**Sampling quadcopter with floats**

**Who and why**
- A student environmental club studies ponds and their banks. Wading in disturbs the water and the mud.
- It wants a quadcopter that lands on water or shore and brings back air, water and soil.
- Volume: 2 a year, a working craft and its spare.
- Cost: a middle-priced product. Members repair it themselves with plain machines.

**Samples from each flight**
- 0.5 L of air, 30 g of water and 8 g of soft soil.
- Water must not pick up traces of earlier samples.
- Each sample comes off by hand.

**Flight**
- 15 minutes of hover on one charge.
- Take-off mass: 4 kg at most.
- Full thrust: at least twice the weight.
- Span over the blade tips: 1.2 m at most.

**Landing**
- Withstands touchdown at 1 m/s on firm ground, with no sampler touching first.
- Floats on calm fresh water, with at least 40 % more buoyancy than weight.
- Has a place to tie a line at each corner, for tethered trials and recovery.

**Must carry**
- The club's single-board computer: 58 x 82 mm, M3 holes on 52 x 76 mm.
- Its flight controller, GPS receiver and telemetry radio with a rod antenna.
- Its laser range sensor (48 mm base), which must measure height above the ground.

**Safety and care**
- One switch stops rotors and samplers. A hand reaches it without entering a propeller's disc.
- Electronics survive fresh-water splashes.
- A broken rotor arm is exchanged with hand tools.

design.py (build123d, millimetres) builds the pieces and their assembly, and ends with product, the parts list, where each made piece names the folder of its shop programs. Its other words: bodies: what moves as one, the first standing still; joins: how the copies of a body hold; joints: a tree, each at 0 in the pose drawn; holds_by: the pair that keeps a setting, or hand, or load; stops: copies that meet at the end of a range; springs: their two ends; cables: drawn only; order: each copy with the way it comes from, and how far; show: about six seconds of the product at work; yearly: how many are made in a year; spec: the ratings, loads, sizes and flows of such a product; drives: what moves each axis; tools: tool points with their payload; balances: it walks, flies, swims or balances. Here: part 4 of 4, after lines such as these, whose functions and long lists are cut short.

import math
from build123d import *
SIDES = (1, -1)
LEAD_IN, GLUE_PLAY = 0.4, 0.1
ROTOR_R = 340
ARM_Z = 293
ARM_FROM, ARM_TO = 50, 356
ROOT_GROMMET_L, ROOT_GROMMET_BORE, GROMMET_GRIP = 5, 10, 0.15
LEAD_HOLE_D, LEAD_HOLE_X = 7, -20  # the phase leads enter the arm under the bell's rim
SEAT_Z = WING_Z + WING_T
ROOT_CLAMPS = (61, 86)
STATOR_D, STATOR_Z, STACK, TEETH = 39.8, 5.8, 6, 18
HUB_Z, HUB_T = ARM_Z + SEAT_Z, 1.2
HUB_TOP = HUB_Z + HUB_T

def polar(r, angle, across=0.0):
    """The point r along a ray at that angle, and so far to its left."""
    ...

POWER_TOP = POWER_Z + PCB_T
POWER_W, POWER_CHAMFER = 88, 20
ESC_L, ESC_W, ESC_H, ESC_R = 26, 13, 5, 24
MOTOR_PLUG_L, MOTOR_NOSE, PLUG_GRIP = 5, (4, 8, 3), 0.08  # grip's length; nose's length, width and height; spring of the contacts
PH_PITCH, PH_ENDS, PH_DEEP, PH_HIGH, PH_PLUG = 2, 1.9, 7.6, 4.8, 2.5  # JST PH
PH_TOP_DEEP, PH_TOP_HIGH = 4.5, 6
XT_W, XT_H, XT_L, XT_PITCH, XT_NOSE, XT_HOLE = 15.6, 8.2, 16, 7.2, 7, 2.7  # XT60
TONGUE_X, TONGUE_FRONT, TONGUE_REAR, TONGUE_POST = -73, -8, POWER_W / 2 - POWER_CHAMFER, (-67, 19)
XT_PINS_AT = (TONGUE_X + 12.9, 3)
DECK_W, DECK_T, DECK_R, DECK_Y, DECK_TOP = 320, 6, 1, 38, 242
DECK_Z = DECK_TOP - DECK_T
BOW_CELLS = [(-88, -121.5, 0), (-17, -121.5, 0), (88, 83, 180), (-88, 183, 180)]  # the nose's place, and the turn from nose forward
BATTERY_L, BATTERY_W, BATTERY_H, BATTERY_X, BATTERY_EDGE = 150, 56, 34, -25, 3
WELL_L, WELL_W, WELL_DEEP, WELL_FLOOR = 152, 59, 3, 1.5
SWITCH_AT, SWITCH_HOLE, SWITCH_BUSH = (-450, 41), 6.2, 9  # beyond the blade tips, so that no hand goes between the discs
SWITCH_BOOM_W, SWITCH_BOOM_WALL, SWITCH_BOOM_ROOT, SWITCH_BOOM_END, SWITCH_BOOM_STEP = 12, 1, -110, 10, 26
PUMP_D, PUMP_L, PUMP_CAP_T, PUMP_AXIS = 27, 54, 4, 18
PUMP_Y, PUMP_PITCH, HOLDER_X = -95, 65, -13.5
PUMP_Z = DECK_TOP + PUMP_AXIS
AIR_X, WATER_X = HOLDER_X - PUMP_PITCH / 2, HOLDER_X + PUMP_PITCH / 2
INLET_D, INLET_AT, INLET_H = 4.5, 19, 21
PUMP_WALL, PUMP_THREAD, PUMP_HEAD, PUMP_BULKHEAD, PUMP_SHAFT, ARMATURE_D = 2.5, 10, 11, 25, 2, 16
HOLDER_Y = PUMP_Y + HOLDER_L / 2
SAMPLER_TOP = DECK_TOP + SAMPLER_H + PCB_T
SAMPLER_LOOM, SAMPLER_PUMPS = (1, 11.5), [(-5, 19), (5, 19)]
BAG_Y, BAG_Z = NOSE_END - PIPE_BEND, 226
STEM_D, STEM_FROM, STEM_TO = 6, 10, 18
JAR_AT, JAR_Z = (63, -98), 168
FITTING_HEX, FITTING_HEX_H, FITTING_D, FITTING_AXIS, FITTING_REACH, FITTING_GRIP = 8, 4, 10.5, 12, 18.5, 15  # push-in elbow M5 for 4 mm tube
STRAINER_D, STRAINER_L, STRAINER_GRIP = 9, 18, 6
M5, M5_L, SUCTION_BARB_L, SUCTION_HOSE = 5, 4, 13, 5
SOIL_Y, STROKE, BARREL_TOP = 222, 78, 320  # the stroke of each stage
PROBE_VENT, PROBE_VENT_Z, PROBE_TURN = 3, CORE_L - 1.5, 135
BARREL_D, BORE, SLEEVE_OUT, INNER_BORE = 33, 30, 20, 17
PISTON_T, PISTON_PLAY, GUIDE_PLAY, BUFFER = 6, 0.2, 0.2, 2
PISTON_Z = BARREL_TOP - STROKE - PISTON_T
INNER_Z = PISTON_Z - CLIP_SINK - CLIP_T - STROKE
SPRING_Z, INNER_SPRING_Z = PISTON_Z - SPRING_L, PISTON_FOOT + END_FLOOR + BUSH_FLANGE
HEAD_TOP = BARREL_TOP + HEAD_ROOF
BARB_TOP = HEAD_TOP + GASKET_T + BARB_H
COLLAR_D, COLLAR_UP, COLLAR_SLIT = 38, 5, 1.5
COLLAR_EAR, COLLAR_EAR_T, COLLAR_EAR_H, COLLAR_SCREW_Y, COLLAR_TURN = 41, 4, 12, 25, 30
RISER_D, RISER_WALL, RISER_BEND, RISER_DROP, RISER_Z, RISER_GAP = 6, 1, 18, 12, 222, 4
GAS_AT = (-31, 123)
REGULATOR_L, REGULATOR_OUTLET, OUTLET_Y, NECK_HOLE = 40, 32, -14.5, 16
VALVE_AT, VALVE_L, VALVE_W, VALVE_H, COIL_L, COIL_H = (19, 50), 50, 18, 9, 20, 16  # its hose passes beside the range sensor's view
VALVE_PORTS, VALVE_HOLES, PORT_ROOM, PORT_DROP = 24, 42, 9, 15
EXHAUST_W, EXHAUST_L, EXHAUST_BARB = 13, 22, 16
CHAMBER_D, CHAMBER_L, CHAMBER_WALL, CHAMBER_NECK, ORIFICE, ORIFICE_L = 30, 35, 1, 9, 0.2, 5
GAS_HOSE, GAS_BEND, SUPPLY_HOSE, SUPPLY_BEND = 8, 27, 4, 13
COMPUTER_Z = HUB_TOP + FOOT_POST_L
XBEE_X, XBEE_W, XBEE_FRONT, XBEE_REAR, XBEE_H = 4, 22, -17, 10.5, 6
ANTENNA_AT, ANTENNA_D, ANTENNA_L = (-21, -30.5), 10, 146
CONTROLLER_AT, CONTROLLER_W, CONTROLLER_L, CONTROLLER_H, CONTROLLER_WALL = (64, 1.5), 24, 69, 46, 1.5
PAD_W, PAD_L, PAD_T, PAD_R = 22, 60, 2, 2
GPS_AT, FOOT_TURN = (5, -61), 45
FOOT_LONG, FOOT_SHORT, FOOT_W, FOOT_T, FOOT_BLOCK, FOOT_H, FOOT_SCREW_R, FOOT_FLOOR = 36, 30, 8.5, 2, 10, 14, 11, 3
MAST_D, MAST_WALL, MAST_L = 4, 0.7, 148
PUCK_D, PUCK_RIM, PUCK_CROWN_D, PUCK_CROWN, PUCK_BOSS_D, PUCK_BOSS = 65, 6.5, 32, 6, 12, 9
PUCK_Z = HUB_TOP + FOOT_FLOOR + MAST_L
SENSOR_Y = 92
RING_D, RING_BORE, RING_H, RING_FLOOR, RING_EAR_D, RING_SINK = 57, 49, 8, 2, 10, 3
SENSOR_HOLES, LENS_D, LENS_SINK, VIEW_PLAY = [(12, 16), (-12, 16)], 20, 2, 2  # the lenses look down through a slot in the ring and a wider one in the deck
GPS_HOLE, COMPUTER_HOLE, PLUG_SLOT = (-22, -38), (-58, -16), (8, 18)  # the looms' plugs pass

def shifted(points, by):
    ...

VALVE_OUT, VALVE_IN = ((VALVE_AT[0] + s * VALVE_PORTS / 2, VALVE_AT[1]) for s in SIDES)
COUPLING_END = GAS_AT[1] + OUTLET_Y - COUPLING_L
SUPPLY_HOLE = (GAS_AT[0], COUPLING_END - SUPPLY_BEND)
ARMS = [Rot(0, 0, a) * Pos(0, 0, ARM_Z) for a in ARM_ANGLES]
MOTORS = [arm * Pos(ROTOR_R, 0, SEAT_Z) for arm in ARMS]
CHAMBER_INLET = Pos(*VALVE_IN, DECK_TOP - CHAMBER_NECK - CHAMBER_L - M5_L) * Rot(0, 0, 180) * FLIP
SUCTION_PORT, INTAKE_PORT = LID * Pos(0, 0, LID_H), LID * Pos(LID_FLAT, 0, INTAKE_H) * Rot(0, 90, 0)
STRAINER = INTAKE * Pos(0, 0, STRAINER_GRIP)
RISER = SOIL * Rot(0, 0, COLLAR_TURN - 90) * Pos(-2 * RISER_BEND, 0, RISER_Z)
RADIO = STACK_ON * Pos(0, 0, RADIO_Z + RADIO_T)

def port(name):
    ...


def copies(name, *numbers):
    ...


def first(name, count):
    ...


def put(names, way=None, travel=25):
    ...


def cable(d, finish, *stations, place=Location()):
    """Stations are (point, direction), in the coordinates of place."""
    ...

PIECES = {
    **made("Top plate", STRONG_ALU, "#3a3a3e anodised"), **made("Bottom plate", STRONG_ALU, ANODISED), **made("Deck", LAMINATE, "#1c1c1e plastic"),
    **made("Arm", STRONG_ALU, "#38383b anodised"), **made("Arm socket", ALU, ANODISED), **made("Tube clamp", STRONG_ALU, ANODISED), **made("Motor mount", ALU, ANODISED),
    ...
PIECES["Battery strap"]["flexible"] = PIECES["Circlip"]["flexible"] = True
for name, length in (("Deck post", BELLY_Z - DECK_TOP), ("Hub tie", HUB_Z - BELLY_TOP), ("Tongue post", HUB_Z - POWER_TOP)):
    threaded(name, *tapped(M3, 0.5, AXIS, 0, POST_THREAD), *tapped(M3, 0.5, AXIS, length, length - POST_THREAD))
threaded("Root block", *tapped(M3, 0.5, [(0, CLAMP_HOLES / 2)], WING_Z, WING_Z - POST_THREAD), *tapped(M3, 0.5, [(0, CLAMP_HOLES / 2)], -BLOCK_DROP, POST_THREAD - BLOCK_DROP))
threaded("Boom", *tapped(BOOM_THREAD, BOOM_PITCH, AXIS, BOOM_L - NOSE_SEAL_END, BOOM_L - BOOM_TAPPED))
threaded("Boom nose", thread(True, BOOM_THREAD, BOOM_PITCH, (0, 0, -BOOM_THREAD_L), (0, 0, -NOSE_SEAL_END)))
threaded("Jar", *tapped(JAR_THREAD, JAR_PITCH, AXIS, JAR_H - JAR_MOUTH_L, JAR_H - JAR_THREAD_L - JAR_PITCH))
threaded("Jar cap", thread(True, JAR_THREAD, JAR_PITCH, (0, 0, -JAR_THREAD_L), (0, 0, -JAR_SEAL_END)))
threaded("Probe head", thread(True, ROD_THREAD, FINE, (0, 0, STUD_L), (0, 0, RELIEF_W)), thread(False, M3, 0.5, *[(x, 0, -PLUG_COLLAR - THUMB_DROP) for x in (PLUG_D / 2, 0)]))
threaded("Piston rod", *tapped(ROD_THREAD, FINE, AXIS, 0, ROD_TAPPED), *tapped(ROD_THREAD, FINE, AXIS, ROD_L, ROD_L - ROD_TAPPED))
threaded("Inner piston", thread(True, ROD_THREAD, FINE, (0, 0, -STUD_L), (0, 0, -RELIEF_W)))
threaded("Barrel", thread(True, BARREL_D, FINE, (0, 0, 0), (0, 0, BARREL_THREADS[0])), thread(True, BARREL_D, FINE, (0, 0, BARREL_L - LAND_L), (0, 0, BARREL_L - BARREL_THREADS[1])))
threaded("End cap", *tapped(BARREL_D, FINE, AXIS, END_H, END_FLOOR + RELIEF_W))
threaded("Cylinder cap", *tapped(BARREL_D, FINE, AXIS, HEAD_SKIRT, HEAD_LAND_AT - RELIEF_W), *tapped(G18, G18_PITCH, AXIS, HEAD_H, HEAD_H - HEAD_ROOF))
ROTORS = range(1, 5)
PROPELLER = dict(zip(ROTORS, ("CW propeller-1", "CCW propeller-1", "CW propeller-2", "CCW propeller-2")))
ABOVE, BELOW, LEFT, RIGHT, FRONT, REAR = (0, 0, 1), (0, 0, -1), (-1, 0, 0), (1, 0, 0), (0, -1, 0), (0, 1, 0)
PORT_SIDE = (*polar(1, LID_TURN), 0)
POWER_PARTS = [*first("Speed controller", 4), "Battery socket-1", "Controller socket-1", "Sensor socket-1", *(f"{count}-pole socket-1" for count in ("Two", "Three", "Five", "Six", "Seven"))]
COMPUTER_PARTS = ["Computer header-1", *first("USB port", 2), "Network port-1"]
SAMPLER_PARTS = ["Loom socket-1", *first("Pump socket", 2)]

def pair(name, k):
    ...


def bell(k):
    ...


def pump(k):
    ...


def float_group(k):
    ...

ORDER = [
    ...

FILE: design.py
    {"group": "hub", "steps": [
        put("Top plate-1"), put([f"@socket {k}" for k in ROTORS], BELOW), put([f"@arm {k}" for k in ROTORS], BELOW, 40), put(first("Tube clamp", 4), BELOW),
        put(first("Root screw", 8), ABOVE), put(first("Root nut", 8), BELOW), put(first("Root block", 4), BELOW), put(first("Block screw", 4), ABOVE),
        put(first("Computer spacer", 3), ABOVE), put(first("Computer screw", 3), BELOW),
        put("GPS foot-1", ABOVE), put(first("Foot screw", 2), ABOVE), put(first("Foot nut", 2), BELOW),
        put("@sensor", ABOVE), put(first("Ring screw", 2), ABOVE), put(first("Ring nut", 2), BELOW),
        put([*first("Hub tie", 2), "Tongue post-1"], BELOW), put([*copies("Tie screw", 1, 2), "Tongue screw-1"], ABOVE),
        put(first("Post screw", 4), ABOVE, 40), put("@power", BELOW, 50), put(first("Belly screw", 4), BELOW),
        put([*copies("Tie screw", 3, 4), "Tongue screw-2"], BELOW), put(first("Deck post", 4), BELOW),
        put(["Computer board-1", *COMPUTER_PARTS], ABOVE), put(first("Stack post", 3), ABOVE),
        put("Shield-1", ABOVE), put("@radio", ABOVE), put(first("Stack screw", 3), ABOVE), put("Antenna-1", ABOVE),
        put("Controller pad-1", ABOVE), put(["Controller case-1", "Controller board-1"], ABOVE), put("GPS mast-1", ABOVE), put("GPS puck-1", ABOVE)]},
    {"group": "sampler board", "steps": [put("Sampler board-1"), put(SAMPLER_PARTS, ABOVE)]},
    {"group": "jar cap", "steps": [
        put("Jar cap-1"), put("Jar seal-1", BELOW), put(["Port insert-1", *first("Jar cap insert", 3)], ABOVE), put("Suction barb-1", ABOVE),
        put("Port insert-2", PORT_SIDE), put("Push-in elbow-1", PORT_SIDE), put("Intake pipe-1", BELOW), put("Strainer-1", BELOW)]},
    {"group": "nose", "steps": [put("Boom nose-1"), put("Nose seal-1", REAR), put("Elbow-1", FRONT)]},
    {"group": "boom", "steps": [put("Boom-1"), put("Check valve-1", FRONT), put("@nose", FRONT), put("Boom seal-1", REAR)]},
    {"group": "bush", "steps": [put("Guide bush-1"), put("Wiper-1", BELOW)]},
    {"group": "inner bush", "steps": [put("Inner bush-1"), put("Inner wiper-1", BELOW)]},
    {"group": "rod", "steps": [put("Piston rod-1"), put("Inner buffer-1", ABOVE), put("Inner piston-1", ABOVE), put("Inner seal-1", ABOVE)]},
    {"group": "piston", "steps": [
        put("Piston-1"), put("@inner bush", ABOVE, 130), put("Inner spring-1", ABOVE, 130), put("@rod", ABOVE, 210), put("Circlip-1", ABOVE),
        put("Probe head-1", BELOW), put("Buffer-1", BELOW, 210), put("Piston seal-1", ABOVE)]},
    {"group": "cap", "steps": [put("Cylinder cap-1"), put("Cap seal-1", BELOW), put("Barb gasket-1", ABOVE), put("Gas barb-1", ABOVE)]},
    {"group": "cylinder", "steps": [
        put("Barrel-1"), put("Cylinder collar-1", BELOW, 120), put("End cap-1", BELOW), put("@bush", ABOVE, 130), put("Return spring-1", ABOVE, 130),
        put("@piston", ABOVE, 300), put("@cap", ABOVE, 40), put("Gas pipe-1", ABOVE, 40),
        put("Collar screw-1", (*polar(-1, COLLAR_TURN), 0)), put("Collar nut-1", (*polar(1, COLLAR_TURN), 0))]},
    *float_group(1), *float_group(2),
    *({"group": f"cell {k}", "steps": [put(f"Bow float-{k}"), put(f"Bow float lid-{k}", (*polar(1, turn), 0))]} for k, (_, _, turn) in enumerate(BOW_CELLS, 1)),
    put("Deck-1"), put(first("Cleat", 4), ABOVE), put(first("Cleat screw", 8), BELOW), put("Switch boom-1", ABOVE), put(first("Switch boom screw", 2), ABOVE), put(first("Switch boom nut", 2), BELOW),
    put("Arming switch-1", BELOW), put("Switch nut-1", ABOVE),
    put("Pump holder-1", ABOVE), put(first("Holder screw", 4), ABOVE), put(first("Holder nut", 4), BELOW),
    put("@jar cap", BELOW), put(first("Jar cap screw", 3), ABOVE), put("@sampler board", ABOVE), put(first("Sampler screw", 2), ABOVE),
    put(pump(1), ABOVE), put(pump(2), ABOVE), put(first("Bridge", 4), ABOVE), put(first("Bridge screw", 8), ABOVE),
    put("Regulator cradle-1", ABOVE), put(first("Cradle screw", 2), BELOW), put("Regulator-1", REAR), put("Bridge-5", REAR),
    put(copies("Bridge screw", 9, 10), REAR), put("Quick coupling-1", FRONT, 10),
    put("Solenoid valve-1", ABOVE), put(first("Valve screw", 2), BELOW), put("Exhaust valve-1", BELOW),
    put("Shot chamber-1", BELOW), put("Orifice-1", BELOW), put("Push-in elbow-2", BELOW),
    put(first("Keel", 2), BELOW), put(first("Keel screw", 2), ABOVE), put(first("Keel nut", 2), BELOW),
    put("@cylinder", REAR, 40), put(first("Tab screw", 2), ABOVE), put(first("Tab nut", 2), BELOW),
    put(["@float 1", "@float 2"], BELOW), put(first("Float screw", 4), ABOVE, 60),
    put("@hub", ABOVE, 60), put(first("Deck screw", 4), BELOW),
    put("@boom", FRONT), put(first("Boom screw", 2), FRONT), put(first("Pump screw", 2), FRONT),
    {**put("Battery-1"), "path": [[0, 0, WELL_DEEP + GLUE_PLAY], [-220, 0, 0]]}, {**put("Battery strap-1"), "in_place": "threaded"},
    put([f"@cell {k}" for k in range(1, 5)], BELOW, 100), put("Battery plug-1", LEFT, 10),  # the first cell covers the strap's way under the deck
    put(list(PROPELLER.values()), ABOVE), put(first("Propeller cap", 4), ABOVE), put(first("Propeller screw", 8), ABOVE),
    put("Probe-1", BELOW), put("Probe screw-1", (*polar(1, PROBE_TURN), 0)), put("Jar-1", BELOW), put("Gas cartridge-1", BELOW), put("Air bag-1", BELOW),
]

PLUG_Z, PLUG_R = POWER_TOP + PH_HIGH / 2, POWER_W / 2 + PH_PLUG
PLUG_TOP = SAMPLER_TOP + PH_TOP_HIGH + PH_PLUG
XT_Z, XT_X = POWER_TOP + XT_H / 2, TONGUE_X - XT_L + XT_NOSE / 2
BATTERY_END = BATTERY_X - BATTERY_L / 2
LEAD_X, LEAD_Z, LEAD_TOP = ROTOR_R + LEAD_HOLE_X, POWER_TOP + ESC_H / 2 - ARM_Z, 5
# Phase leads: y at the plug; y and z in the arm; x in the grommet
PHASES = [(-2.6, -1.2, -2.5, -0.7, "red rubber"), (0, 0, -4.6, 1.4, "black rubber"), (2.6, 1.2, -2.5, -0.7, "blue rubber")]
MAST_BACK = FOOT_TURN + 90
ELBOW_MOUTH = (CHAMBER_INLET * Pos(FITTING_REACH, 0, ORIFICE_L + FITTING_AXIS)).position
GAS_LEVEL = DECK_TOP - PORT_DROP
POLES = ((1, "red rubber"), (-1, "black rubber"))
SOCKET_X, SOCKET_Y = SAMPLER_PUMPS[1][0], HOLDER_Y + SAMPLER_PUMPS[1][1]
LOOM_X, GPS_PLUG_X, SWITCH_PLUG_X = (port(name).position.X for name in ("sampler", "gps", "switch"))

CABLES = [
    *(cable(2.3, colour, ((ESC_R + ESC_L / 2 + MOTOR_PLUG_L, pin, LEAD_Z), RIGHT), ((ARM_FROM + ROOT_GROMMET_L, pin, LEAD_Z), RIGHT), ((ROOT_CLAMPS[1], y, z), RIGHT),
            ((LEAD_X + x - LEAD_TOP + z, y, z), RIGHT), ((LEAD_X + x, y, LEAD_TOP), ABOVE), ((LEAD_X + x, y, SEAT_Z), ABOVE), ((LEAD_X + x + 1.5, y, SEAT_Z + STATOR_Z), (0.5, 0, 1)), place=place)
      for place in ARMS for pin, y, z, x, colour in PHASES),
    *(cable(4, colour, ((BATTERY_END, y, XT_Z - 28), LEFT), ((BATTERY_END - 14, y, XT_Z - 14), ABOVE), ((BATTERY_END, y, XT_Z), RIGHT), ((XT_X, y, XT_Z), RIGHT))
      for s, colour in POLES for y in [XT_PINS_AT[1] + s * XT_PITCH / 2]),
    cable(4, "black rubber", ((PLUG_R, 0, PLUG_Z), RIGHT), ((CONTROLLER_AT[0], 0, HUB_TOP + PAD_T - PH_PLUG), ABOVE)),
    cable(3, "black rubber", ((-PLUG_R, COMPUTER_HOLE[1], PLUG_Z), LEFT), ((*COMPUTER_HOLE, PLUG_Z + 11.5), ABOVE), ((*COMPUTER_HOLE, COMPUTER_Z - PH_TOP_HIGH), ABOVE)),
    cable(3, "black rubber", ((LOOM_X, -PLUG_R, PLUG_Z), FRONT), ((LOOM_X, HOLDER_Y + SAMPLER_LOOM[1], PLUG_Z - 11.5), BELOW), ((LOOM_X, HOLDER_Y + SAMPLER_LOOM[1], PLUG_TOP), BELOW)),

    # The GPS lead is taped to the back of its mast
    cable(2.4, "black rubber", ((GPS_PLUG_X, -PLUG_R, PLUG_Z), FRONT), (((GPS_PLUG_X + GPS_HOLE[0]) / 2, GPS_AT[1], PLUG_Z + 3), LEFT), ((GPS_HOLE[0], -PLUG_R, PLUG_Z + 5), REAR),
          ((*GPS_HOLE, HUB_Z), ABOVE), ((GPS_HOLE[0] + 8, GPS_HOLE[1] - 6, HUB_TOP + 7), (4, -3, 0)),
          ((*shifted([polar(FOOT_BLOCK / 2 + 2, MAST_BACK)], GPS_AT)[0], HUB_TOP + FOOT_H + 6), ABOVE),
          *(((*shifted([polar(MAST_D / 2 + 1.2, MAST_BACK)], GPS_AT)[0], z), ABOVE) for z in (HUB_TOP + 3 * FOOT_H, PUCK_Z - PUCK_BOSS))),
    cable(2.5, "black rubber", ((0, PLUG_R, PLUG_Z), REAR), ((0, SENSOR_Y - 14, PLUG_Z), REAR), ((0, SENSOR_Y, PLUG_Z + 14), ABOVE), ((0, SENSOR_Y, HUB_TOP + RING_FLOOR), ABOVE)),
    *(cable(1.2, colour, ((SWITCH_PLUG_X + s * PH_PITCH, PLUG_R, PLUG_Z), REAR), ((SWITCH_PLUG_X + s, 62, PLUG_Z), REAR), ((-22, 73 + s, PLUG_Z), LEFT), ((-62, 73 + s, 272), (-1, 0, -0.4)),
            *(((x, SWITCH_AT[1] + s, DECK_TOP + SWITCH_BOOM_W / 2), LEFT) for x in (SWITCH_BOOM_ROOT, SWITCH_AT[0] + 25)),
            ((SWITCH_AT[0] + 5, SWITCH_AT[1] + s, DECK_TOP + SWITCH_BOOM_W - SWITCH_BOOM_WALL - 12), LEFT)) for s, colour in POLES),
    *(cable(1.2, colour, ((10 + s, PLUG_R, PLUG_Z), REAR), ((10 + s, 68, PLUG_Z), REAR), ((14 + s, 78, 277), (0.3, 0, -1)),
            ((VALVE_AT[0] + 5 + s, VALVE_AT[1] + VALVE_W / 2, DECK_TOP + 18), FRONT)) for s, colour in POLES),
    *(cable(1.2, colour, ((HOLDER_X + s * (PUMP_PITCH / 2 - 5), PUMP_Y + PUMP_L, PUMP_Z + 4 + 4 * p), REAR), ((HOLDER_X + s * 21, -34.5, PUMP_Z + 7 + p), (-s, 0, 0)),
            ((HOLDER_X + s * 10, -43, PUMP_Z + 8 + p), (-s * 0.6, -1, 0)), ((HOLDER_X + s * (SOCKET_X - p), SOCKET_Y, PLUG_TOP), BELOW)) for s in SIDES for p, colour in POLES),
    cable(1.2, "black rubber", ((XBEE_X, XBEE_FRONT - 13, XBEE_H), FRONT), ((-3, -37, XBEE_H), LEFT), ((ANTENNA_AT[0] + ANTENNA_D / 2, -32, XBEE_H), (-1, 0.4, 0)), place=RADIO),
    # Hoses: jar to water pump, quick coupling to shot chamber, quick-exhaust valve to gas pipe, gas pipe to cylinder
    cable(SUCTION_HOSE, "black rubber", ((*JAR_AT, DECK_Z + SUCTION_BARB_L), ABOVE), ((54, -93.5, 283), (-0.4, 0.2, 1)), ((33.5, -83, 297), (-2, 1, 0)),
          ((WATER_X, PUMP_Y + INLET_AT, PUMP_Z + INLET_H), BELOW)),
    cable(SUPPLY_HOSE, "blue plastic", ((GAS_AT[0], COUPLING_END, DECK_TOP + REGULATOR_OUTLET), FRONT), ((*SUPPLY_HOLE, DECK_TOP + REGULATOR_OUTLET - SUPPLY_BEND), BELOW),
          ((*SUPPLY_HOLE, DECK_Z), BELOW), (tuple(ELBOW_MOUTH + (-SUPPLY_BEND, 0, SUPPLY_BEND)), BELOW), (tuple(ELBOW_MOUTH), RIGHT)),
    cable(GAS_HOSE, "clear", ((VALVE_OUT[0], VALVE_OUT[1] + EXHAUST_L / 2 + EXHAUST_BARB, GAS_LEVEL), REAR), ((VALVE_OUT[0], SENSOR_Y + LENS_D, GAS_LEVEL), REAR),
          ((-COLLAR_D / 2 - 2 * GAS_HOSE, SOIL_Y, RISER_Z - GAS_BEND - GAS_HOSE), REAR), (tuple(RISER.position), ABOVE)),
    cable(GAS_HOSE, "clear", ((0, SOIL_Y, BARB_TOP + RISER_GAP), BELOW), ((0, SOIL_Y, BARB_TOP), BELOW)),
]

GAS_BAR = 5
THRUST, INNER_THRUST = (round(GAS_BAR / 10 * math.pi * bore ** 2 / 4) for bore in (BORE, INNER_BORE))
KICK = 210  # one and a half times the 140 N that a chamber of gas gives on rock, where it pitches the craft by 18 degrees; the blades would touch at 29
ROTOR_THRUST = 22

product = {
    "name": "Sampling quadcopter with floats",
    "yearly": 2,  # a student team's prototype and its spare
    "pieces": PIECES,
    "bodies": {
        "frame": ["Deck-1"],
        **{f"rotor {k}": [*bell(k), PROPELLER[k], f"Propeller cap-{k}", *pair("Propeller screw", k)] for k in ROTORS},
        "piston": ["Piston-1", "Piston seal-1", "Buffer-1", "Circlip-1", "Inner bush-1", "Inner wiper-1", "Inner spring-1"],
        "probe": ["Inner piston-1", "Inner seal-1", "Inner buffer-1", "Piston rod-1", "Probe head-1", "Probe-1", "Probe screw-1"],
        "air pump": ["Pump armature-1"], "water pump": ["Pump armature-2"]},
    "joins": [
        *([pin, f"{seat}-{k}", "press"] for k in ROTORS for pin, seat in zip(pair("Arm dowel", k), ("Arm socket", "Motor mount"))),
        *([f"{grommet}-{k}", f"{seat}-{k}", "press"] for k in ROTORS for grommet, seat in (("Lead grommet", "Motor mount"), ("Root grommet", "Arm"))),
        *([f"Pump body-{k}", clamp, "clamp"] for k in (1, 2) for clamp in pair("Bridge", k)),
        ["Regulator-1", "Bridge-5", "clamp"], ["Barrel-1", "Cylinder collar-1", "clamp"], ["Gas pipe-1", "Cylinder collar-1", "clamp"],
        *([part, "Power board-1", "solder"] for part in POWER_PARTS), *([part, "Sampler board-1", "solder"] for part in SAMPLER_PARTS),
        *([part, "Computer board-1", "solder"] for part in COMPUTER_PARTS),
        # The knurled inserts are melted in
        *([f"Anchor insert-{k}", f"Float anchor-{k}", "press"] for k in range(1, 5)), *([insert, "Jar cap-1", "press"] for insert in first("Port insert", 2) + first("Jar cap insert", 3)),
        ["Battery plug-1", "Battery socket-1", "press"], *([f"Motor plug-{k}", f"Speed controller-{k}", "press"] for k in ROTORS),  # held by their sprung contacts
        *(["Battery strap-1", held, "tie"] for held in ("Battery-1", "Deck-1")),  # closed by hook and loop
        ["Battery guard-1", "Bottom plate-1", "glue"], *([f"Bow float-{k}", other, "glue"] for k in range(1, 5) for other in (f"Bow float lid-{k}", "Deck-1")),
        ["Controller pad-1", "Top plate-1", "glue"], ["Controller case-1", "Controller pad-1", "glue"],
        ["GPS mast-1", "GPS foot-1", "glue"], ["GPS puck-1", "GPS mast-1", "glue"], ["Antenna-1", "Antenna plate-1", "glue"],
        ["Check valve-1", "Boom-1", "press"], ["Elbow-1", "Boom nose-1", "glue"], ["Buffer-1", "Piston-1", "press"], ["Inner buffer-1", "Piston rod-1", "press"],
        ["Wiper-1", "Guide bush-1", "press"], ["Inner wiper-1", "Inner bush-1", "press"],
        # Push-in collets grip these three tubes, and let them go by hand
        ["Air bag-1", "Elbow-1", "press"], ["Intake pipe-1", "Push-in elbow-1", "press"], ["Strainer-1", "Intake pipe-1", "press"]],
    # Screws in tapped metal, end cap, inner piston and probe head go in with threadlocker; O-rings keep jar, boom nose and cylinder cap from turning.
    # To take the core out: undo the thumb screw, pull the probe off its head, and push the core out of the open tube.
    "joints": [
        *({"name": f"rotor {k}", "type": "hinge", "on": "frame", "moves": f"rotor {k}", "at": list(MOTORS[k - 1].position), "axis": ABOVE} for k in ROTORS),
        {"name": "probe", "type": "slide", "on": "frame", "moves": "piston", "at": [0, SOIL_Y, PISTON_Z], "axis": ABOVE, "range": [0, STROKE], "holds_by": "load"},
        {"name": "reach", "type": "slide", "on": "piston", "moves": "probe", "at": [0, SOIL_Y, INNER_Z], "axis": ABOVE, "range": [0, STROKE], "holds_by": "load"},
        {"name": "air pump", "type": "hinge", "on": "frame", "moves": "air pump", "at": [AIR_X, PUMP_Y + PUMP_BULKHEAD, PUMP_Z], "axis": REAR},
        {"name": "water pump", "type": "hinge", "on": "frame", "moves": "water pump", "at": [WATER_X, PUMP_Y + PUMP_BULKHEAD, PUMP_Z], "axis": REAR}],
    "stops": [{"joint": "probe", "at": 0, "between": ["Buffer-1", "Guide bush-1"]}, {"joint": "probe", "at": STROKE, "between": ["Piston-1", "Cylinder cap-1"]},
              {"joint": "reach", "at": 0, "between": ["Inner buffer-1", "Inner bush-1"]}, {"joint": "reach", "at": STROKE, "between": ["Inner piston-1", "Circlip-1"]}],
    "springs": [{"copy": "Return spring-1", "from": ["frame", [0, SOIL_Y, SPRING_Z]], "to": ["piston", [0, SOIL_Y, PISTON_Z]]},
                {"copy": "Inner spring-1", "from": ["piston", [0, SOIL_Y, INNER_SPRING_Z]], "to": ["probe", [0, SOIL_Y, INNER_Z]]}],
    "drives": [
        *({"joint": f"rotor {k}", "by": [f"Motor stator-{k}", f"Motor bell-{k}"], "rated": 0.25, "peak": 0.42, "speed": 42000} for k in ROTORS),
        {"joint": "probe", "by": ["Barrel-1", "Piston-1"], "rated": THRUST, "peak": THRUST, "speed": 1500},
        {"joint": "reach", "by": ["Piston-1", "Inner piston-1"], "rated": INNER_THRUST, "peak": INNER_THRUST, "speed": 1500},
        *({"joint": name, "by": [f"Pump body-{k}", f"Pump armature-{k}"], "rated": 0.004, "peak": 0.012, "speed": 24000} for k, name in ((1, "air pump"), (2, "water pump")))],
    "tools": [{"on": "Probe-1", "at": [0, SOIL_Y, 0], "payload_kg": 0.008}, {"on": "Jar-1", "at": [*JAR_AT, JAR_Z], "payload_kg": 0.03}],
    "balances": True,
    # 22.2 V, 60 A at full throttle: battery, XT60, planes of the power board, four 35 A speed controllers, a plug and three phase leads of 18 AWG in each arm (15 A).
    # The arming switch feeds the gates of four transistors in the battery's return. Open, or with a broken wire, it cuts rotors, pumps and valve, and the valve vents the cylinder.
    # 5 V, 2.5 A: converter U1, then the looms to flight controller, computer with shield and radio (fuse F2), GPS and range sensor (fuse F3).
    # 12 V, 1 A: converter U2 and fuse F1, sampler loom; transistors on the sampler board switch the pumps (0.25 A each, twin leads) and the solenoid valve (0.25 A, back through the loom).
    # The controller's loom carries the four motor signals, the sampler's channel, GPS, compass, the computer's serial line and the battery's voltage.
    # The sampler board times each trigger: air pump 11.4 s for 0.5 L, water pump 5 s for 30 g, valve 50 ms for 30 mm (8 g) of soft soil. Soil is taken last, since the probe dips when the craft floats.
    "cables": CABLES,
    "order": ORDER,
    "show": [
        {"move": {"probe": STROKE, "reach": STROKE}, "seconds": 0.8},
        {"move": {f"rotor {k}": 1080 * (-1) ** k for k in ROTORS}, "seconds": 2, "steady": True},
        {"move": {**{f"rotor {k}": 1800 * (-1) ** k for k in ROTORS}, "air pump": 1440, "water pump": 1440}, "seconds": 1.6, "steady": True},
        {"move": {"probe": 0, "reach": 0}, "seconds": 0.5},
        {"move": {"probe": STROKE, "reach": STROKE}, "seconds": 1}],
    "spec": {"grams": 3020,
             "volts": 22.2, "watts": 330, "run_hours": 0.25,
             "flows": [
                 {"of": "air", "bar": 0.1, "in": [AIR_X, PUMP_Y + INLET_AT, PUMP_Z + INLET_H - 1], "out": [AIR_X, BAG_Y, BAG_Z + STEM_FROM + 1], "bore": 1.5},
                 {"of": "water", "bar": 0.1, "in": list((STRAINER * Pos(0, 0, -STRAINER_GRIP - 1)).position), "out": list((INTAKE_PORT * Pos(0, 0, 1 - M5_L)).position), "bore": 2},
                 {"of": "carbon dioxide", "bar": GAS_BAR, "in": [0, SOIL_Y, BARB_TOP - 1], "out": [0, SOIL_Y, INNER_Z + 2 * PISTON_T], "bore": 3.5}],
             "loads": [{"in": "Barrel-1", "bar": GAS_BAR}, {"on": "Cylinder cap-1", "newtons": KICK, "way": ABOVE, "at": [0, SOIL_Y, HEAD_TOP]},
                       *({"on": f"Motor base-{k}", "newtons": ROTOR_THRUST, "way": ABOVE, "at": list(MOTORS[k - 1].position)} for k in ROTORS)]},
}
